**Kick-off: fixed-height fixture welding table**

Welding schools and trade shops want a large table with a grid of tooling holes, so that students can locate, clamp and tack frames square without measuring every joint. We plan 200 a year. Factory cost must stay under US$1,900.

**Fit**
- The top matches a 4 × 8 ft sheet, 1,219 × 2,438 mm. Height is 914 mm, level with the shops' benches.
- The top and all four sides take 16 mm tooling: bores of 16.0 to 16.2 mm at 50.8 mm pitch, to suit inch squares. Clamps and adjustable bolts grip a wall of 9 to 13 mm.
- No top hole may be blocked. Clamp posts reach 100 mm below the top face.

**Loads**
- 1,500 kg spread evenly, with a factor of two on yield, or on the rating of bought parts, even while only two feet touch the floor.
- When level, that load may make the top sag 0.25 mm at most.
- A clamp pulling 2 kN at any top hole may lift the face by 0.2 mm at most.
- A 500 N sideways push at the top edge may move it 1 mm.
- A 100 kg person standing on low parts of the base must leave nothing bent.

**Accuracy and floor**
- Unloaded, flat within 0.75 mm in any 300 mm.
- It must take up 10 mm of floor error, up or down, and a local slope of 5 degrees.

**Use and service**
- Goods lifts limit the table to 520 kg.
- It works indoors among spatter, grinding grit and some damp. Grit must be removable from every enclosed space.
- The welder's return clamp may go anywhere along the top's edge, at up to 250 A.
- A school must be able to replace any damaged part of the base with hand tools.

The designer's answer:

**What the feet and the top have to carry**

The 1,500 kg load is 14.7 kN. The table as laid out below has a mass of 477 kg, or 4.7 kN, so the floor carries 19.4 kN. Spread over six feet, that averages 3.2 kN each. While the table is being levelled it can rock on two feet, which then carry 9.7 kN each. This case sizes the load path from the top to the floor. Sag and flatness size the top. The case of two feet also holds the rating at 1,500 kg: 4,000 lb (17.8 kN) would leave two levelling feet a factor of only 1.75.

**A flat top that also has sides**

| Choice | Options | Decision |
|---|---|---|
| Top | One thick plate; machined casting; welded ribbed box | Box. A thick plate has no side faces for three rows of holes and exceeds the tooling's 13 mm grip. A casting needs patterns and a large milling job, which the cost aim can't bear at 200 a year. |
| Plate | 10 or 12 mm | 10 mm throughout. The box has a mass of about 420 kg, so 12 mm throughout would add some 84 kg and bring the table to 561 kg. A 12 mm top alone would bring it to the limit of 520 kg, where two feet fall short of the factor of two, and needs a second stock. |
| Rib pitch | 203, 305 or 610 mm | 305 mm, see below. |
| Legs | Four or six | Six, see below. |
| Leg joint | Welded or bolted | Bolted, so that a school can change one leg. |

The holes start half a pitch from the edges, which gives 48 × 24 = 1,152 in the top. Ribs every six pitches run midway between hole rows, with 12.3 mm from rib face to hole rim.

A 2 kN pull at the middle of a 305 mm bay moves a solid 10 mm plate by 0.05 mm with clamped edges and 0.11 mm with simply supported ones (0.0056 to 0.0116 × Fa²/D). With an allowance for the holes, the worst is about 0.16 mm. At 610 mm pitch even the clamped case gives 0.22 mm and fails. At 203 mm the extra ribs add some 54 kg and exceed the mass limit.

Lengthwise, the top, aprons and long ribs have a second moment of area of about 27 × 10⁶ mm⁴. On four legs 2,134 mm apart, 5wL⁴/384EI gives 0.29 mm of sag, over the limit. A middle pair halves the span and cuts that part to under 0.02 mm. I estimate another 0.05 mm from the cross ribs.

**Keeping welded plate flat without machining it**

Milling 3 m² of welded top would cost too much, so flatness comes from the laser. Each rib's upper edge is cut straight, and the top is clamped against these edges and stitched from the middle outward. Tabs only locate. They are 9 mm high in 10 mm plate and so end 1 mm below the face.

Slots are 10.35 mm wide, for plate bought within 0.3 mm. Ribs interlock by half-depth slots with 1 mm of vertical room, so the slot floors can't hold an edge off the top. Windows of 229 × 92 mm let hands and clamps through and save about 84 kg. With solid ribs the table would be near 561 kg.

**From leg to box**

A 10 mm mounting plate closes the underside over each leg. Its tabs and lugs bear upward in notches of the aprons and ribs, so the welds don't carry the weight alone. At 9.7 kN I estimate about 140 N/mm² in a corner plate, still to be tested. With the factor of two that rules out S235 and asks for S355, which the whole box then shares.

The corner plates have openings on all four sides of the leg, and the middle ones have two hand holes, for brushing out grit. The middle rib stands on the middle plates. A post 50 mm wide divides its window over each leg.

The mounting plates fill in the aprons' lower edge and would leave a return clamp's jaw little to grip. Bare strips of the same plate, 30 mm high, therefore hang under that edge over each leg. They are flush with the aprons, welded along their inner side, and leave the jaw 56 mm before the head plate. Together they add 8 kg.

Each head plate takes four M12 bolts on a 127 mm square. Its 15 mm holes take up the scatter between two weldments.

**A base that unbolts**

The legs are 63.5 mm square tube with a 2.1 mm wall. At the bolt holes about 435 mm² remains, so 9.7 kN gives 22 N/mm². Under the sideways push each leg bends by 0.17 mm (83 N on 747 mm, head held).

Long rails at the sides would be in the way of feet. One long stretcher therefore runs down the middle, between cross stretchers that join each pair of legs. It laps through the middle one. The short tube carries the crossing, so it loses only 20 mm of its height and the long one 43.5 mm. The notched short tube yields at about 2.15 kN (4 × 235 × 1,905/831), against 1 kN for a person.

Holes in the stretchers' tops would let in grit that a brush can't get out, and fine grit enters the short tube at the lap. All four stretchers therefore have 30 mm openings in their undersides. There the short tube keeps a section modulus of about 7,000 mm³, against 1,905 at the notch, so the notch still decides its strength.

The thin walls can't take bolt clamp. An M10 bolt at 40 N·m pulls about 20 kN (T/0.2d), so each passes through a 17.2 × 3.2 mm sleeve, which yields at 33 kN.

A nameplate 100 mm high on the front apron would cover 18 tooling holes wholly or partly, and its nuts would stop a post at 70 mm in two top holes. It is therefore 57 mm high, to suit the flat of the tube, and sits on the outside of the right end stretcher under the heads of two bolts. These are M10 × 100, as M10 × 90 would end level with the lock nuts.

**Feet for bad floors**

M12 feet with a ball in the pad screw into 12 mm foot plates. From nominal height they go 13 mm in and 23 mm out with the thread fully engaged. A jam nut locks each. Each leg is stencilled with the limit: 47 mm from the foot's hexagon to the foot plate.

**Pieces and processes**

| Pieces | Material | Process and what it asks |
|---|---|---|
| Top, aprons, ribs, mounting plates, return strips | S355, 10 mm | Laser cut, welded, oiled. No tooling to pay off; round window corners, play in the slots |
| Head plates, end plates | S235, 6 and 10 mm | Laser cut, welded in jigs, painted black |
| Foot plates | S235, 12 mm | Laser cut, drilled, tapped; thread masked from the coat |
| Legs, stretchers | S235 tube | Sawn, drilled, notched, welded, then coated, and the legs stencilled; each tube needs an opening as a vent |
| Sleeves | S235 pipe | Sawn, welded, dressed flush |
| Nameplate | S235, 3 mm | Laser cut, coated |

Bought: 24 weld nuts, 24 M12 × 35, 15 M10 × 90 and two M10 × 100 socket screws, washers, lock nuts, jam nuts, and six feet rated at 2,000 kg.

**Order of assembly**

1. Lay the top face down, seat the cross ribs, then lower the long ribs into them.
2. Slide on the end aprons, then the long ones. Square up, tack and stitch.
3. Weld the nuts to the mounting plates, then the plates into their notches, and last the return strips under them.
4. Weld and coat the legs and stretchers, and stencil the feet's limit on the legs. Bolt each pair of legs to its cross stretcher.
5. Lower the long stretcher into the middle frame, and bolt on the end frames, the right one with the nameplate under its bolt heads.
6. Screw in the feet, lower the top on, and tighten the head bolts.
7. Level on the corner feet, then run the middle pair down until they bear.

**Check against the brief**

| Target | Verdict |
|---|---|
| Top 1,219 × 2,438, height 914 mm | Met |
| Bores, pitch, wall | Pitch and wall met: 50.8 and 10 mm. Bores are drawn at 16.1 mm, which leaves the laser ±0.1 mm through the full plate; to be gauged on a trial cut, then cut undersize and reamed if it can't hold that |
| Tooling on four sides | Met: the nameplate is on the base and covers no hole |
| No top hole blocked, 100 mm posts | Met: at least 128 mm, down to the tips of the head bolts |
| 1,500 kg, factor of two | Foot 19.6/9.7 = 2.0; the box's twist, the mounting plates and the notches they bear in to be tested |
| Sag 0.25 mm | About 0.07 mm estimated; to be tested |
| Clamp lift 0.2 mm | Up to 0.16 mm calculated; to be tested |
| Flat within 0.75 mm in 300 | To be tested; I set the inspection limit at 0.64 mm in 305 |
| Sideways push, 1 mm | Legs 0.17 mm; the joints' give to be tested |
| Person on the base | Tube has a factor of about two; the lap's contact to be tested |
| Floor 10 mm, slope 5° | Met: 13 mm in, 23 mm out, 7.5° |
| 520 kg | Met: 477 kg. Above 500 kg, two feet would fall short of the factor of two |
| 250 A return | Hold for the jaw met, over the legs by the strips; bare, welded steel all round; heating at the clamp to be tested |
| Grit removal | Met: every closed bay of the box has openings, and every stretcher has 30 mm ones in its underside for a brush |
| Base replaceable with hand tools | Met, with the top propped: legs, stretchers and feet unbolt or unscrew |
| US$1,900 at 200 a year | Not costed; served by the unmachined top, one plate stock for the whole box and stock tube |

Weak spots, the first still open:
- The feet have no outward stop. They come off 13 mm beyond full thread engagement. A leg could then drop on someone, and only the limit stencilled on the leg warns of it. Before release the studs need a removable stop at that limit, which isn't in the model yet.
- Six feet need levelling in the right order.
- The bare top rusts unless it is oiled.
- Fixed pin pairs made for a 50 mm pitch don't fit this grid.
- The stretchers brace the legs and aren't rated to carry stored steel. Without top holes they offer no fixings for a shelf.

Before release, add that stop, cost the table and make the tests named above.

design.py (build123d, millimetres) builds the pieces and their assembly, and ends with product, the parts list, where each made piece names the folder of its shop programs. Its other words: bodies: what moves as one, the first standing still; joins: how the copies of a body hold; joints: a tree, each at 0 in the pose drawn; stops: copies that meet at the end of a range; order: each copy with the way it comes from, and how far; show: about six seconds of the product at work; carries: the load of its use; yearly: how many are made in a year; spec: the ratings, loads, sizes and flows of such a product.

FILE: design.py
"""Fixture welding table: a welded, ribbed top with holes on five faces, on a bolted base of square tube."""
from build123d import *

IN = 25.4

# Top box
LENGTH, WIDTH, HEIGHT = 96 * IN, 48 * IN, 36 * IN
BOX_DEPTH = 6 * IN
PLATE = 10  # top, aprons, ribs, return strips, mounting and end plates: levelled coil plate within 0.3, the stock nearest 3/8 in
HOLE_D, GRID = 16.1, 2 * IN  # system 16 bores at the middle of their band (16 +0.2), on the inch grid
BAY = 12 * IN  # rib pitch
PLAY, STOCK_PLAY = 0.5, 0.35  # of a tab in its slot: between cut edges, and across the plate
LEAD_IN = 1.5  # chamfers on the tabs' tips and at the mouths of the crossing slots
TOP_TAB = 38  # tabs of aprons and ribs in the top
TAB_SINK = 1  # tabs end under the working faces
END_TAB, END_TAB_SPAN = 19, 98  # tabs of the ribs in the aprons, and corner fingers
SLOT_R = 3  # rounded ends of the apron slots
WELD_POCKET = 7  # in the tip of each rib tab in the aprons
WINDOW_L, WINDOW_H, WINDOW_R = 229, 92, 19  # clamp windows in the ribs
POST_W = 50  # of the middle rib, over each middle leg
MOUNT_TAB, MOUNT_POCKET = 10 * IN, 25  # a mounting plate's tab in the apron's lower edge, and the weld pocket in its middle
LUG_W, ROOT_GAP = 19, 1  # a mounting plate's lugs bear in notches of the ribs, and its edges stand clear for the weld
CLEAN_OUT_L = 5 * IN  # openings on all four sides of each corner leg
HAND_HOLE_W, HAND_HOLE_L, HAND_HOLE_X = 127, 178, 178  # in the middle mounting plates
RETURN_H = 30  # strips under the mounting plates' outer edges, for the jaw of the return clamp

# Base
TUBE, WALL, TUBE_R = 2.5 * IN, 2.1, 3  # square tube
HEAD_PLATE, HEAD_T, HEAD_R = 172, 6, 10  # corner radius
HEAD_SPAN, HEAD_HOLE = 5 * IN, 15  # four M12 bolts on a square; wide holes take up the weldments' scatter
LEG_Z, FOOT_PLATE_Z = 52, 45  # lower ends of the tube and of the plate that plugs it
FOOT_PLATE, FOOT_T = 58, 12  # the plate enters the leg's bore past its seam, and is tapped M12 for one diameter
PIP_R, PIP_H, PIP_SPAN = 3, 0.5, 24  # two pips a side centre it there; the walls of a tight tube spring over them
STRETCHER_Z = 6 * IN
END_PLATE, END_R = 5 * IN, 2
BOLT_SPAN, BOLT_HOLE = 95, 11  # two M10 bolts in each end plate; all M10 bolts are tightened to 40 Nm
SLEEVE_D, SLEEVE_BORE, SLEEVE_HOLE = 17.2, 10.8, 17.5  # heavy 3/8 in pipe through both walls takes each bolt's clamp
LAP_W = TUBE + 1.5  # notches of the lapped crossing, with room for the tube's tolerance and coat
LAP_DEPTH = 20  # the short middle stretcher carries the crossing, so it has the shallower notch
BRUSH_HOLE, BRUSH_X, BRUSH_Y = 30, (-812, -261, 261, 812), (-200, 200)  # in the stretchers' undersides, to brush out grit

# Nameplate, without its lettering; on the flat of the right end stretcher, under the heads of two bolts
NAME_L, NAME_H, NAME_T, NAME_R = 288, 57, 3, 8

M10, M12 = 10, 12
M12_PITCH = 1.75
HEAD_BOLT_L, TUBE_BOLT_L, NAME_SCREW_L = 35, 90, 100  # lengths under the head
HEAD_WASHER, TUBE_WASHER = 2.5, 2  # thicknesses
WELD_NUT_AF, WELD_NUT_H, PILOT_D, PILOT_H, PILOT_HOLE = 19, 10, 14.8, 1.4, 15.2  # DIN 929 M12
JAM_NUT_H = 10.8  # ISO 4032 M12 under each foot plate, higher than its spanner and locked at 40 Nm
PAD_D, PAD_RIM, PAD_H, SOCKET_D = 50, 5, 12, 19
BALL_D, BALL_Z, BALL_PLAY, NECK_D, FOOT_TILT = 12, 9, 0.1, 9.6, 7.5
STUD_AF, STUD_HEX, STUD_Z = 17, 7, 21  # the stud's hexagon: across flats, height, top
STUD_L, STUD_CHAMFER = 60, 1  # gives 36 of stroke with the plate's thread full, and clears the lower sleeve

# Sizes that follow
COLUMNS, ROWS, APRON_ROWS = (round(size / GRID) for size in (LENGTH, WIDTH, BOX_DEPTH))
BAYS_X, BAYS_Y = round(LENGTH / BAY), round(WIDTH / BAY)
WEB = BOX_DEPTH - PLATE  # height of aprons and ribs
SLOT = PLATE + STOCK_PLAY
TAB_H = PLATE - TAB_SINK
BOX_Z = HEIGHT - BOX_DEPTH
WEB_Z = BOX_Z + WEB / 2
SIDE_Z = HEIGHT - BOX_DEPTH / 2  # middle row of holes in the sides
LEG_X, LEG_Y = (LENGTH - BAY) / 2, (WIDTH - BAY) / 2
MOUNT_W = BAY - PLATE / 2 - ROOT_GAP  # from the apron's face to the rib
LUG_SPAN, LUG_REACH = MOUNT_TAB - LUG_W, (BAY - PLATE) / 2 + TAB_H  # two lugs a bay, beside the window; their tips from its middle
LEG_L = BOX_Z - HEAD_T - LEG_Z
LEG_HOLES = [STRETCHER_Z - LEG_Z + side * BOLT_SPAN / 2 for side in (-1, 1)]
CROSS_L = 2 * (LEG_Y - PLATE) - TUBE
LONG_L = 2 * (LEG_X - PLATE) - TUBE
LAP_Z = TUBE / 2 - LAP_DEPTH  # where the two notches' floors meet, above the stretchers' axes
SLEEVE_L, CROSSING_SLEEVE_L = TUBE, TUBE - WALL
JAM_NUT_Z = FOOT_PLATE_Z - JAM_NUT_H
FOOT_IN = JAM_NUT_Z - STUD_Z  # until the hexagon stops at the jam nut
FOOT_OUT = STUD_Z + STUD_L - STUD_CHAMFER - FOOT_PLATE_Z - FOOT_T  # with the thread full; no stop: 13 further the foot comes off
ABOVE = (Align.CENTER, Align.CENTER, Align.MIN)
BELOW = (Align.CENTER, Align.CENTER, Align.MAX)


def make_top_plate():
    # Hole rims are sanded 0.2 before welding, the box's edges and corners broken 0.5 after it; they are drawn sharp
    with BuildPart() as top:
        with BuildSketch():
            Rectangle(LENGTH, WIDTH)
            with GridLocations(BAY, WIDTH, BAYS_X - 1, 2):  # notches for the aprons' tabs
                Rectangle(TOP_TAB + PLAY, 2 * PLATE, mode=Mode.SUBTRACT)
            with GridLocations(LENGTH, BAY, 2, BAYS_Y - 1):
                Rectangle(2 * PLATE, TOP_TAB + PLAY, mode=Mode.SUBTRACT)
            with GridLocations(BAY, BAY, BAYS_X - 1, BAYS_Y - 1):  # a cross slot over each rib crossing
                Rectangle(TOP_TAB + PLAY, SLOT, mode=Mode.SUBTRACT)
                Rectangle(SLOT, TOP_TAB + PLAY, mode=Mode.SUBTRACT)
            with GridLocations(GRID, GRID, COLUMNS, ROWS):
                Circle(HOLE_D / 2, mode=Mode.SUBTRACT)
        extrude(amount=PLATE)
    return top.part


def tab(length, width):
    """A tab with lead-ins at its corners, about its middle; its root is sunk in the plate."""
    with BuildSketch() as face:
        Rectangle(length, width)
        chamfer(face.vertices(), LEAD_IN)
    return face.sketch


def apron_face(bays):
    """An apron of full length, about the middle of its web: tabs, rib slots, notches for the corner plates, holes."""
    with BuildSketch() as face:
        Rectangle(bays * BAY, WEB)
        with Locations((0, WEB / 2)), GridLocations(BAY, 0, bays - 1, 1):
            add(tab(TOP_TAB, 2 * TAB_H))
        with GridLocations(BAY, END_TAB_SPAN, bays - 1, 2):
            RectangleRounded(SLOT, END_TAB + 2 * SLOT_R, SLOT_R, mode=Mode.SUBTRACT)
        with Locations((0, -WEB / 2)), GridLocations((bays - 1) * BAY, 0, 2, 1):
            Rectangle(MOUNT_TAB + 2 * PLAY, 2 * PLATE, mode=Mode.SUBTRACT)
        with Locations((0, PLATE / 2)), GridLocations(GRID, GRID, round(bays * BAY / GRID), APRON_ROWS):
            Circle(HOLE_D / 2, mode=Mode.SUBTRACT)
    return face.sketch


def make_long_apron():
    with BuildPart() as apron:
        with BuildSketch():
            add(apron_face(BAYS_X))
            with GridLocations(LENGTH, END_TAB_SPAN, 2, 2):  # notches for the end aprons' fingers
                Rectangle(2 * PLATE, END_TAB + PLAY, mode=Mode.SUBTRACT)
            with Locations((0, -WEB / 2)):  # notch for the middle mounting plate
                Rectangle(BAY + MOUNT_TAB + 2 * PLAY, 2 * PLATE, mode=Mode.SUBTRACT)
                # the rib slot over it runs out at full width, as the laser would burn a land away
                Rectangle(SLOT, WEB - END_TAB_SPAN, mode=Mode.SUBTRACT)
        extrude(amount=PLATE)
    return apron.part


def make_end_apron():
    with BuildPart() as apron:
        with BuildSketch():
            add(apron_face(BAYS_Y))
            with GridLocations(WIDTH, 0, 2, 1):  # it stands between the long aprons
                Rectangle(2 * PLATE, WEB, mode=Mode.SUBTRACT)
            with GridLocations(WIDTH - 2 * PLATE + TAB_H - LEAD_IN, END_TAB_SPAN, 2, 2):  # fingers
                add(tab(TAB_H + LEAD_IN, END_TAB))
        extrude(amount=PLATE)
    return apron.part


def rib_face(bays, slotted_edge, leg_bays):
    """A rib about its middle; its half-depth slots open at the upper (1) or lower (-1) edge, and it is notched in the legs' bays."""
    span = bays * BAY - 2 * PLATE
    mouth = WEB / 2 + TAB_H if slotted_edge > 0 else -WEB / 2
    with BuildSketch() as face:
        Rectangle(span, WEB)
        with Locations((0, WEB / 2)), GridLocations(BAY, 0, bays - 1, 1):
            add(tab(TOP_TAB, 2 * TAB_H))
        with GridLocations(span, END_TAB_SPAN, 2, 2):
            add(tab(2 * TAB_H, END_TAB))
        with GridLocations(span + 2 * TAB_H, END_TAB_SPAN, 2, 2):
            SlotOverall(2 * WELD_POCKET, WELD_POCKET, mode=Mode.SUBTRACT)
        with Locations((0, slotted_edge * WEB)), GridLocations(BAY, 0, bays - 1, 1):  # crossing slots
            Rectangle(SLOT, 2 * (WEB + PLAY), mode=Mode.SUBTRACT)
        with Locations((0, mouth)), GridLocations(BAY, 0, bays - 1, 1):  # their flared mouths
            RegularPolygon(SLOT / 2 + LEAD_IN, 4, mode=Mode.SUBTRACT)
        with Locations(*[(side * x, -WEB / 2) for x in leg_bays for side in (-1, 1)]), GridLocations(LUG_SPAN, 0, 2, 1):
            Rectangle(LUG_W + 2 * ROOT_GAP, 2 * PLATE, mode=Mode.SUBTRACT)
        with GridLocations(BAY, 0, bays, 1):
            RectangleRounded(WINDOW_L, WINDOW_H, WINDOW_R, mode=Mode.SUBTRACT)
    return face.sketch


def make_long_rib():
    with BuildPart() as rib:
        extrude(rib_face(BAYS_X, 1, [BAY / 2, LEG_X]), amount=PLATE)
    return rib.part


def make_cross_rib():
    with BuildPart() as rib:
        extrude(rib_face(BAYS_Y, -1, [LEG_Y]), amount=PLATE)
    return rib.part


def make_middle_rib():
    with BuildPart() as rib:
        with BuildSketch():
            add(rib_face(BAYS_Y, -1, [LEG_Y]))
            with GridLocations(2 * LEG_Y, 0, 2, 1):  # a post divides the window over each leg
                Rectangle(WINDOW_L, WINDOW_H)
                with GridLocations((WINDOW_L + POST_W) / 2, 0, 2, 1):
                    RectangleRounded((WINDOW_L - POST_W) / 2, WINDOW_H, WINDOW_R, mode=Mode.SUBTRACT)
            with Locations((0, -WEB / 2)), GridLocations(WIDTH, 0, 2, 1):  # it stands on the middle plates
                Rectangle(2 * BAY, 2 * PLATE, mode=Mode.SUBTRACT)
        extrude(amount=PLATE)
    return rib.part


def make_corner_mounting_plate():
    """About the leg's axis; the aprons lie toward +x and +y. Nuts go in, and grit is brushed out, by four openings."""
    hole_w = (BAY - HEAD_PLATE) / 2 - 2 * PLATE  # leaves one thickness behind the weld pocket
    with BuildPart() as plate:
        with BuildSketch():
            with PolarLocations(BAY / 2, 2, angular_range=180):
                Rectangle(MOUNT_W, MOUNT_TAB, align=(Align.MAX, Align.CENTER))
                Rectangle(2 * PLATE, MOUNT_POCKET, mode=Mode.SUBTRACT)
            with PolarLocations((HEAD_PLATE + hole_w) / 2, 2, angular_range=180):  # for fingers and a spanner, at the aprons
                RectangleRounded(hole_w, CLEAN_OUT_L, WINDOW_R, mode=Mode.SUBTRACT)
            with PolarLocations((HEAD_PLATE + BAY) / 2, 2, start_angle=180, angular_range=180):  # for a hand, at the ribs
                RectangleRounded(BAY, CLEAN_OUT_L, WINDOW_R, mode=Mode.SUBTRACT)
            with PolarLocations(LUG_REACH, 2, start_angle=180, angular_range=180), GridLocations(0, LUG_SPAN, 1, 2):
                Rectangle(2 * PLATE, LUG_W, align=(Align.MAX, Align.CENTER))
            with GridLocations(HEAD_SPAN, HEAD_SPAN, 2, 2):
                Circle(PILOT_HOLE / 2, mode=Mode.SUBTRACT)
        extrude(amount=PLATE)
    return plate.part


def make_middle_mounting_plate():
    """About the leg's axis, two bays long; the apron lies toward +y."""
    with BuildPart() as plate:
        with BuildSketch():
            Rectangle(2 * MOUNT_W, MOUNT_TAB)
            with Locations((0, BAY / 2)):
                Rectangle(BAY + MOUNT_TAB, MOUNT_W, align=(Align.CENTER, Align.MAX))
                Rectangle(MOUNT_POCKET, 2 * PLATE, mode=Mode.SUBTRACT)
            with GridLocations(0, LUG_SPAN, 1, 2):  # lugs under the cross ribs
                Rectangle(BAY + 2 * LUG_REACH, LUG_W)
            with Locations((-BAY / 2, 0), (BAY / 2, 0)), GridLocations(LUG_SPAN, 0, 2, 1):  # and under the long rib
                Rectangle(LUG_W, LUG_REACH, align=(Align.CENTER, Align.MAX))
            with GridLocations(HEAD_SPAN, HEAD_SPAN, 2, 2):
                Circle(PILOT_HOLE / 2, mode=Mode.SUBTRACT)
            with GridLocations(2 * HAND_HOLE_X, 0, 2, 1):
                RectangleRounded(HAND_HOLE_W, HAND_HOLE_L, WINDOW_R, mode=Mode.SUBTRACT)
        extrude(amount=PLATE)
    return plate.part


def make_return_strip():
    """Along x; its upper edge is at z = 0."""
    with BuildPart() as strip:
        Box(BAY - PLATE, PLATE, RETURN_H, align=BELOW)
    return strip.part


def holed_plate(length, width, thickness, corner, hole, span, holes):
    with BuildPart() as plate:
        with BuildSketch():
            RectangleRounded(length, width, corner)
            with GridLocations(span, span, *holes):
                Circle(hole / 2, mode=Mode.SUBTRACT)
        extrude(amount=thickness)
    return plate.part


def make_head_plate():
    return holed_plate(HEAD_PLATE, HEAD_PLATE, HEAD_T, HEAD_R, HEAD_HOLE, HEAD_SPAN, (2, 2))


def make_foot_plate():
    with BuildPart() as plate:
        with BuildSketch():
            RectangleRounded(FOOT_PLATE, FOOT_PLATE, TUBE_R)
            with PolarLocations(FOOT_PLATE / 2 + PIP_H - PIP_R, 4), GridLocations(0, PIP_SPAN, 1, 2):
                Circle(PIP_R)
        extrude(amount=FOOT_T)
        Hole(M12 / 2)
    return plate.part


def make_end_plate():
    return holed_plate(END_PLATE, TUBE, PLATE, END_R, BOLT_HOLE, BOLT_SPAN, (2, 1))


def make_nameplate():
    return holed_plate(NAME_L, NAME_H, NAME_T, NAME_R, BOLT_HOLE, BOLT_SPAN, (2, 1))


def square_tube(start, length):
    with BuildPart() as tube:
        with BuildSketch(start):
            RectangleRounded(TUBE, TUBE, TUBE_R)
            RectangleRounded(TUBE - 2 * WALL, TUBE - 2 * WALL, TUBE_R - WALL, mode=Mode.SUBTRACT)
        extrude(amount=length)
    return tube.part


def make_leg():
    """Stands on z = 0; the stretcher lies toward +y."""
    with BuildPart() as leg:
        add(square_tube(Plane.XY, LEG_L))
        with Locations(*[Location((0, TUBE / 2, z), (-90, 0, 0)) for z in LEG_HOLES]):
            Hole(SLEEVE_HOLE / 2)
    return leg.part


def make_end_stretcher():
    """Along x; the long stretcher lies toward +y."""
    with BuildPart() as stretcher:
        add(square_tube(Plane.YZ.offset(-CROSS_L / 2), CROSS_L))
        with Locations(Location((0, TUBE / 2, 0), (-90, 0, 0))), GridLocations(BOLT_SPAN, 0, 2, 1):
            Hole(SLEEVE_HOLE / 2)
        with Locations(*[(x, 0, 0) for x in BRUSH_Y]):
            Cylinder(BRUSH_HOLE / 2, TUBE, align=BELOW, mode=Mode.SUBTRACT)
    return stretcher.part


def make_middle_stretcher():
    with BuildPart() as stretcher:
        add(square_tube(Plane.YZ.offset(-CROSS_L / 2), CROSS_L))
        with Locations((0, 0, LAP_Z)):
            Box(LAP_W, TUBE, TUBE, align=ABOVE, mode=Mode.SUBTRACT)
        Hole(SLEEVE_HOLE / 2)
        with Locations(*[(x, 0, 0) for x in BRUSH_Y]):
            Cylinder(BRUSH_HOLE / 2, TUBE, align=BELOW, mode=Mode.SUBTRACT)
    return stretcher.part


def make_long_stretcher():
    with BuildPart() as stretcher:
        add(square_tube(Plane.YZ.offset(-LONG_L / 2), LONG_L))
        with Locations((0, 0, LAP_Z)):
            Box(LAP_W, TUBE, TUBE, align=BELOW, mode=Mode.SUBTRACT)
        Hole(BOLT_HOLE / 2)
        with Locations(*[(x, 0, 0) for x in BRUSH_X]):
            Cylinder(BRUSH_HOLE / 2, TUBE, align=BELOW, mode=Mode.SUBTRACT)
    return stretcher.part


def ring(bore, outside, height):
    with BuildPart() as part:
        Cylinder(outside / 2, height, align=ABOVE)
        Hole(bore / 2)
    return part.part


def make_crush_sleeve():
    return ring(SLEEVE_BORE, SLEEVE_D, SLEEVE_L)


def make_crossing_sleeve():
    return ring(SLEEVE_BORE, SLEEVE_D, CROSSING_SLEEVE_L)


def socket_screw(d, length, head_d, head_h, key, socket):
    with BuildPart() as screw:
        Cylinder(head_d / 2, head_h, align=ABOVE)
        Cylinder(d / 2, length, align=BELOW)
        rims = screw.edges().filter_by(GeomType.CIRCLE).sort_by(Axis.Z)
        chamfer([rims[0], rims[-1]], d / 10)
        with BuildSketch(Plane.XY.offset(head_h)):
            RegularPolygon(key / 2, 6, major_radius=False)
        extrude(amount=-socket, mode=Mode.SUBTRACT)
    return screw.part


def hex_nut(d, flats, height, collar=None):
    with BuildPart() as nut:
        with BuildSketch():
            RegularPolygon(flats / 2, 6, major_radius=False)
            Circle(d / 2, mode=Mode.SUBTRACT)
        extrude(amount=height)
        if collar:
            add(collar)
    return nut.part


def make_head_bolt():
    return socket_screw(M12, HEAD_BOLT_L, head_d=18, head_h=12, key=10, socket=6.6)


def make_head_washer():
    return ring(bore=13, outside=24, height=HEAD_WASHER)


def make_spring_washer():
    with BuildPart() as washer:
        add(ring(bore=12.2, outside=18, height=HEAD_WASHER))
        Box(M12, 0.4, M12, align=(Align.MIN, Align.CENTER, Align.CENTER), mode=Mode.SUBTRACT)  # split
    return washer.part


def make_weld_nut():
    return hex_nut(M12, WELD_NUT_AF, WELD_NUT_H, collar=Pos(Z=-PILOT_H) * ring(M12, PILOT_D, PILOT_H))


def make_stretcher_bolt():
    return socket_screw(M10, TUBE_BOLT_L, head_d=16, head_h=10, key=8, socket=5.5)


def make_stretcher_washer():
    return ring(bore=10.5, outside=20, height=TUBE_WASHER)  # lies clear of the fillet round the stretcher


def make_stretcher_nut():
    return hex_nut(M10, flats=16, height=8.4, collar=ring(M10, outside=15, height=11.4))


def make_nameplate_screw():
    return socket_screw(M10, NAME_SCREW_L, head_d=16, head_h=10, key=8, socket=5.5)  # a longer stretcher bolt


def make_jam_nut():
    return hex_nut(M12, flats=18, height=JAM_NUT_H)


def make_foot_stud():
    """The floor is at z = 0."""
    with BuildPart() as stud:
        with Locations((0, 0, STUD_Z)):
            Cylinder(M12 / 2, STUD_L, align=ABOVE)
        chamfer(stud.edges().sort_by(Axis.Z)[-1], STUD_CHAMFER)
        with BuildSketch(Plane.XY.offset(STUD_Z)):
            RegularPolygon(STUD_AF / 2, 6, major_radius=False)
        extrude(amount=-STUD_HEX)
        with Locations((0, 0, BALL_Z)):
            Sphere(BALL_D / 2)
            Cylinder(NECK_D / 2, STUD_Z - BALL_Z, align=ABOVE)
    return stud.part


def make_foot_pad():
    with BuildPart() as pad:
        with BuildSketch(Plane.XZ):
            Polygon((0, 0), (PAD_D / 2, 0), (PAD_D / 2, PAD_RIM), (SOCKET_D / 2, PAD_H), (0, PAD_H), align=None)
        revolve(axis=Axis.Z)
        with Locations((0, 0, BALL_Z)):  # the socket closes over the ball
            Sphere((BALL_D + BALL_PLAY) / 2, mode=Mode.SUBTRACT)
    return pad.part


# Places. A bolt's place is the seat of its head, with the shank toward -z.
FLIP = Rot(180, 0, 0)
ALONG, ACROSS = Plane.XZ.location, Plane.YZ.location  # a plate stood on edge
SIDES = [Rot(Z=0), Rot(Z=180)]  # front and back, or left and right
FRAMES = [Pos(X=x) for x in (-LEG_X, 0, LEG_X)]
LEGS = [frame * side * Pos(Y=-LEG_Y) for frame in FRAMES for side in SIDES]
CORNERS = [(-LEG_X, -LEG_Y, 180), (-LEG_X, LEG_Y, 90), (LEG_X, -LEG_Y, -90), (LEG_X, LEG_Y, 0)]
CROSS_RIB_X = [i * BAY - LENGTH / 2 for i in range(1, BAYS_X) if 2 * i != BAYS_X]
LONG_RIB_Y = [i * BAY - WIDTH / 2 for i in range(1, BAYS_Y)]
RETURNS = [Pos(x, y, BOX_Z) * Rot(Z=turn - quarter) * Pos(PLATE / 2, (BAY - PLATE) / 2, 0)
           for x, y, turn in CORNERS for quarter in (0, 90)]
RETURNS[4:4] = [leg * Pos(x, (PLATE - BAY) / 2, BOX_Z) for leg in LEGS[2:4] for x in (-BAY / 2, BAY / 2)]  # two a leg, in the legs' order
HEAD_HOLES = [leg * hole for leg in LEGS for hole in GridLocations(HEAD_SPAN, HEAD_SPAN, 2, 2)]
END_PLATES = [leg * Pos(0, TUBE / 2, STRETCHER_Z) * Rot(-90, 0, 90) for leg in LEGS]
END_PLATES += [side * Pos(TUBE / 2 - LEG_X, 0, STRETCHER_Z) * ACROSS for side in SIDES]
PLATE_BOLTS = [plate * hole * Pos(Z=-TUBE) * FLIP for plate in END_PLATES for hole in GridLocations(BOLT_SPAN, 0, 2, 1)]
CROSSING_BOLT = Pos(Z=STRETCHER_Z + TUBE / 2)
NUT_SEATS = [bolt * FLIP * Pos(Z=TUBE + PLATE) for bolt in PLATE_BOLTS] + [CROSSING_BOLT * FLIP * Pos(Z=TUBE)]
NAMEPLATE = Pos(LEG_X + TUBE / 2, 0, STRETCHER_Z) * ACROSS
NAME_HOLES = [NAMEPLATE * hole for hole in GridLocations(BOLT_SPAN, 0, 2, 1)]  # over the last two of the plate bolts' places


def copies(piece, places, offset=Location()):
    return [place * offset * piece for place in places]


if __name__ == "__main__":
    assembly = Compound(children=[
        Pos(Z=HEIGHT - PLATE) * make_top_plate(),  # Top plate-1
        *copies(make_long_apron(), SIDES, Pos(0, PLATE - WIDTH / 2, WEB_Z) * ALONG),  # Long apron
        *copies(make_end_apron(), SIDES, Pos(-LENGTH / 2, 0, WEB_Z) * ACROSS),  # End apron
        *copies(make_long_rib(), [Pos(0, y + PLATE / 2, WEB_Z) for y in LONG_RIB_Y], ALONG),  # Long rib
        *copies(make_cross_rib(), [Pos(x - PLATE / 2, 0, WEB_Z) for x in CROSS_RIB_X], ACROSS),  # Cross rib
        Pos(-PLATE / 2, 0, WEB_Z) * ACROSS * make_middle_rib(),  # Middle rib-1
        *copies(make_corner_mounting_plate(), [Pos(x, y, BOX_Z) * Rot(Z=turn) for x, y, turn in CORNERS]),  # Corner mounting plate
        *copies(make_middle_mounting_plate(), LEGS[2:4], Pos(Z=BOX_Z) * Rot(Z=180)),  # Middle mounting plate
        *copies(make_return_strip(), RETURNS),  # Return strip
        *copies(make_weld_nut(), HEAD_HOLES, Pos(Z=BOX_Z + PLATE)),  # Weld nut
        *copies(make_leg(), LEGS, Pos(Z=LEG_Z)),  # Leg
        *copies(make_head_plate(), LEGS, Pos(Z=BOX_Z - HEAD_T)),  # Head plate
        *copies(make_foot_plate(), LEGS, Pos(Z=FOOT_PLATE_Z)),  # Foot plate
        *copies(make_head_washer(), HEAD_HOLES, Pos(Z=BOX_Z - HEAD_T) * FLIP),  # Head washer
        *copies(make_spring_washer(), HEAD_HOLES, Pos(Z=BOX_Z - HEAD_T - HEAD_WASHER) * FLIP),  # Spring washer
        *copies(make_head_bolt(), HEAD_HOLES, Pos(Z=BOX_Z - HEAD_T - 2 * HEAD_WASHER) * FLIP),  # Head bolt
        *copies(make_end_stretcher(), SIDES, Pos(-LEG_X, 0, STRETCHER_Z) * Rot(Z=-90)),  # End stretcher
        Pos(Z=STRETCHER_Z) * Rot(Z=90) * make_middle_stretcher(),  # Middle stretcher-1
        Pos(Z=STRETCHER_Z) * make_long_stretcher(),  # Long stretcher-1
        *copies(make_end_plate(), END_PLATES),  # End plate
        *copies(make_crush_sleeve(), PLATE_BOLTS, Pos(Z=-TUBE)),  # Crush sleeve
        CROSSING_BOLT * Pos(Z=-TUBE) * make_crossing_sleeve(),  # Crossing sleeve-1
        *copies(make_stretcher_bolt(), PLATE_BOLTS[:-2] + [CROSSING_BOLT]),  # Stretcher bolt
        *copies(make_stretcher_washer(), NUT_SEATS),  # Stretcher washer
        *copies(make_stretcher_nut(), NUT_SEATS, Pos(Z=TUBE_WASHER) * Rot(Z=30)),  # Stretcher nut
        *copies(make_foot_stud(), LEGS),  # Foot stud
        *copies(make_foot_pad(), LEGS),  # Foot pad
        *copies(make_jam_nut(), LEGS, Pos(Z=JAM_NUT_Z)),  # Jam nut
        NAMEPLATE * make_nameplate(),  # Nameplate-1
        *copies(make_nameplate_screw(), NAME_HOLES, Pos(Z=NAME_T)),  # Nameplate screw
    ])


def named(piece, count, batch=1):
    """The names of one batch of copies: the third batch of two is 5 and 6."""
    return [f"{piece}-{(batch - 1) * count + i + 1}" for i in range(count)]


def put(names, way, travel):
    return {"put": names, "from": way, "travel": travel}


def welds(these, those):
    return [[a, b, "weld"] for a in these for b in those]


def made(material, finish, *names, **more):
    return {name: {"folder": name.lower().replace(" ", "_"), "material": material, "finish": finish, **more} for name in names}


def thread(male, d, pitch, start, end):
    return [{"male": male, "d": d, "pitch": pitch, "from": [0, 0, start], "to": [0, 0, end]}]


def bolt_up(count, batch, way, bolts=None):
    """Stretcher bolts go in from one side, their washers and nuts from the other."""
    back = [-c for c in way]
    return [put(bolts or named("Stretcher bolt", count, batch), way, 110),
            put(named("Stretcher washer", count, batch), back, 30),
            put(named("Stretcher nut", count, batch), back, 30)]


def leg_steps(n, outward):
    """A leg is welded, coated and stencilled with its foot's limit, then bolted to its stretcher."""
    return [{"group": f"leg {n}", "steps": [{"put": [f"Leg-{n}"]},
                                            put(named("Crush sleeve", 2, n), [-c for c in outward], 80),
                                            put([f"Head plate-{n}"], UP, 20),
                                            put([f"Foot plate-{n}"], DOWN, 30)]},
            put([f"@leg {n}"], outward, 100), *bolt_up(2, n, outward)]


def frame_steps(n, stretcher, sleeves):
    """A cross stretcher with its sleeves, end plates and two legs."""
    front, back = 2 * n - 1, 2 * n
    return {"group": f"frame {n}", "steps": [
        {"put": [stretcher]}, sleeves, put([f"End plate-{front}"], FRONT, 20), put([f"End plate-{back}"], BACK, 20),
        *leg_steps(front, FRONT), *leg_steps(back, BACK)]}


def foot_joints(n):
    """The jam nut is backed off, the stud is turned in the leg, and the pad follows the floor."""
    x, y, _ = LEGS[n - 1].position
    screw = {"type": "screw", "at": [x, y, FOOT_PLATE_Z], "axis": DOWN, "pitch": M12_PITCH}
    return [{"name": f"level {n}", "on": "table", "moves": f"stud {n}", **screw, "range": [-TURN_IN, TURN_OUT],
             "after": {f"lock {n}": TURN_IN}, "holds_by": [f"Jam nut-{n}", f"Foot plate-{n}"]},
            # the nut's range at the drawn height; it follows the foot plate further up as the foot is run out
            {"name": f"lock {n}", "on": f"stud {n}", "moves": f"jam nut {n}", **screw, "range": [0, TURN_IN]},
            {"name": f"swivel {n}", "type": "ball", "on": f"stud {n}", "moves": f"pad {n}", "at": [x, y, BALL_Z], "axis": UP,
             "range": [-FOOT_TILT, FOOT_TILT]}]


UP, DOWN, LEFT, RIGHT, FRONT, BACK = [0, 0, 1], [0, 0, -1], [-1, 0, 0], [1, 0, 0], [0, -1, 0], [0, 1, 0]
CAPACITY = 14715  # N: 1,500 kg, evenly spread
TURN_IN, TURN_OUT = (round(360 * travel / M12_PITCH) for travel in (FOOT_IN, FOOT_OUT))
FEET = range(1, len(LEGS) + 1)
LONG_RIBS, CROSS_RIBS = named("Long rib", len(LONG_RIB_Y)), named("Cross rib", len(CROSS_RIB_X)) + ["Middle rib-1"]
LONG_APRONS, END_APRONS = named("Long apron", 2), named("End apron", 2)
STRETCHERS = ["End stretcher-1", "Middle stretcher-1", "End stretcher-2", "Long stretcher-1"]
MOUNTS = {  # over each leg in turn: the mounting plate and the walls of its bay
    "Corner mounting plate-1": ["Long apron-1", "Long rib-1", "End apron-1", "Cross rib-1"],
    "Corner mounting plate-2": ["Long apron-2", "Long rib-3", "End apron-1", "Cross rib-1"],
    "Middle mounting plate-1": ["Long apron-1", "Long rib-1", "Cross rib-3", "Middle rib-1", "Cross rib-4"],
    "Middle mounting plate-2": ["Long apron-2", "Long rib-3", "Cross rib-3", "Middle rib-1", "Cross rib-4"],
    "Corner mounting plate-3": ["Long apron-1", "Long rib-1", "End apron-2", "Cross rib-6"],
    "Corner mounting plate-4": ["Long apron-2", "Long rib-3", "End apron-2", "Cross rib-6"]}
ZINC = {"material": "zinc steel", "finish": "zinc steel"}
FOOT = f"swivel levelling foot M12 x {STUD_L}, steel base {PAD_D}, 2000 kg"

product = {
    "name": "Fixed-height fixture welding table, 96 x 48 x 36 in",
    "yearly": 200,
    "pieces": {
        **made("structural steel S355", "steel", "Top plate", "Long apron", "End apron", "Long rib", "Cross rib",
               "Middle rib", "Corner mounting plate", "Middle mounting plate", "Return strip"),
        **made("mild steel S235", "black paint", "Leg", "Head plate", "End stretcher", "Middle stretcher",
               "Long stretcher", "End plate", "Crush sleeve", "Crossing sleeve", "Nameplate"),
        **made("mild steel S235", "black paint", "Foot plate", threads=thread(False, M12, M12_PITCH, 0, FOOT_T)),
        "Weld nut": {"bought": "hexagon weld nut DIN 929 M12, unplated", "material": "mild steel", "finish": "steel",
                     "grams": 16, "threads": thread(False, M12, M12_PITCH, -PILOT_H, WELD_NUT_H)},
        "Head bolt": {"bought": f"ISO4762 M12x{HEAD_BOLT_L}", "finish": "zinc steel"},
        "Head washer": {"bought": "ISO7089 M12", "finish": "zinc steel"},
        "Spring washer": {"bought": "spring lock washer M12, DIN 7980, square section, 12.2 x 18 x 2.5", **ZINC, "grams": 2.3},
        "Stretcher bolt": {"bought": f"ISO4762 M10x{TUBE_BOLT_L}", "finish": "zinc steel"},
        "Stretcher washer": {"bought": "ISO7089 M10", "finish": "zinc steel"},
        "Stretcher nut": {"bought": "ISO7040 M10", "finish": "zinc steel"},
        "Foot stud": {"bought": FOOT, **ZINC, "grams": 87, "threads": thread(True, M12, M12_PITCH, STUD_Z, STUD_Z + STUD_L)},
        "Foot pad": {"bought": FOOT, **ZINC, "grams": 125},
        "Jam nut": {"bought": "ISO4032 M12", "finish": "zinc steel"},
        "Nameplate screw": {"bought": f"ISO4762 M10x{NAME_SCREW_L}", "finish": "zinc steel"}},
    "bodies": {"table": ["Top plate-1"],
               **{f"{body} {n}": [f"{piece}-{n}"] for n in FEET
                  for body, piece in (("stud", "Foot stud"), ("jam nut", "Jam nut"), ("pad", "Foot pad"))}},
    "joins": [
        # the top box: clamped to the ribs' cut edges, welded from the middle outward, and checked flat within 0.025 in a foot
        # MIG stitches 25 long, also at each crossing; the mounting plates' root gaps filled, the nuts tacked, the return strips welded along their inner side; no beads drawn
        *welds(CROSS_RIBS + LONG_RIBS + LONG_APRONS + END_APRONS, ["Top plate-1"]),
        *welds(LONG_RIBS + LONG_APRONS, CROSS_RIBS + END_APRONS),
        *[weld for n, (plate, walls) in enumerate(MOUNTS.items(), 1) for weld in welds(walls + named("Weld nut", 4, n) + named("Return strip", 2, n), [plate])],
        # the base: MIG all round in jigs, with the arc on the thicker piece; fillets have legs of 2.5
        # the sleeves' ends and the seams at the end plates' long edges are dressed flush; no beads drawn
        *[weld for n in FEET for weld in welds([f"Head plate-{n}", f"Foot plate-{n}"], [f"Leg-{n}"])],
        *[weld for n, tube in enumerate(STRETCHERS, 1) for weld in welds(named("End plate", 2, n), [tube])],
        *[weld for n, tube in enumerate(named("Leg", len(LEGS)) + named("End stretcher", 2), 1)
          for weld in welds(named("Crush sleeve", 2, n), [tube])],
        ["Crossing sleeve-1", "Middle stretcher-1", "weld"]],  # in the lower wall, held upright on a pin
    "joints": [joint for n in FEET for joint in foot_joints(n)],
    "stops": [{"joint": f"{joint} {n}", "at": at, "between": [f"Jam nut-{n}", f"{other}-{n}"]} for n in FEET
              for joint, at, other in (("lock", 0, "Foot plate"), ("lock", TURN_IN, "Foot stud"), ("level", -TURN_IN, "Foot plate"))],
    "order": [
        frame_steps(1, "End stretcher-1", put(named("Crush sleeve", 2, 7), RIGHT, 80)),
        frame_steps(2, "Middle stretcher-1", put(["Crossing sleeve-1"], UP, 80)),
        frame_steps(3, "End stretcher-2", put(named("Crush sleeve", 2, 8), LEFT, 80)),
        {"group": "spine", "steps": [{"put": ["Long stretcher-1"]}, put(["End plate-7"], LEFT, 20), put(["End plate-8"], RIGHT, 20)]},
        {"put": ["@frame 2"]},
        put(["@spine"], UP, 700), *bolt_up(1, len(NUT_SEATS), UP, ["Stretcher bolt-15"]),
        put(["@frame 1"], LEFT, 100), *bolt_up(2, 7, LEFT),
        put(["@frame 3"], RIGHT, 100), put(["Nameplate-1"], RIGHT, 20), *bolt_up(2, 8, RIGHT, named("Nameplate screw", 2)),
        *[{"group": f"foot {n}", "steps": [{"put": [f"Foot stud-{n}", f"Foot pad-{n}"]}, put([f"Jam nut-{n}"], UP, STUD_L)]} for n in FEET],
        *[put([f"@foot {n}"], DOWN, STUD_L) for n in FEET],
        {"group": "top", "steps": [  # built face down
            {"put": ["Top plate-1"]}, put(CROSS_RIBS, DOWN, 30), put(LONG_RIBS, DOWN, 170),
            put(["End apron-1"], LEFT, 30), put(["End apron-2"], RIGHT, 30),
            put(["Long apron-1"], FRONT, 30), put(["Long apron-2"], BACK, 30),
            *[{"group": f"mount {n}", "steps": [{"put": [plate]}, put(named("Weld nut", 4, n), UP, 20)]} for n, plate in enumerate(MOUNTS, 1)],
            *[put([f"@mount {n}"], DOWN, 40) for n in FEET],
            *[put([strip], DOWN, 30) for strip in named("Return strip", len(RETURNS))]]},
        put(["@top"], UP, 50),
        *[put(named(piece, len(HEAD_HOLES)), DOWN, 50) for piece in ("Head washer", "Spring washer", "Head bolt")]],
    "show": [
        {"move": {f"{joint} {n}": turn for n in FEET[2:4]}, "seconds": seconds}
        for joint, turn, seconds in (("lock", TURN_IN, 1), ("level", -TURN_IN, 2), ("level", 0, 2), ("lock", 0, 1))],
    "carries": [{"on": ["Top plate-1"], "newtons": CAPACITY}],
    "spec": {"size": [LENGTH, WIDTH, HEIGHT],
             "grams": 477000,
             "mates": [["Top plate-1", "weld table 16", [GRID / 2, GRID / 2, HEIGHT], UP],
                       *[[apron, "weld table 16", [2.5 * GRID, side * WIDTH / 2, SIDE_Z], [0, side, 0]] for apron, side in zip(LONG_APRONS, (-1, 1))],
                       *[[apron, "weld table 16", [side * LENGTH / 2, 2.5 * GRID, SIDE_Z], [side, 0, 0]] for apron, side in zip(END_APRONS, (-1, 1))]],
             "loads": [{"on": "Top plate-1", "newtons": CAPACITY, "way": DOWN}, {"on": "Long apron-1", "newtons": 500, "way": BACK, "at": [0, -WIDTH / 2, WEB_Z]}]}}
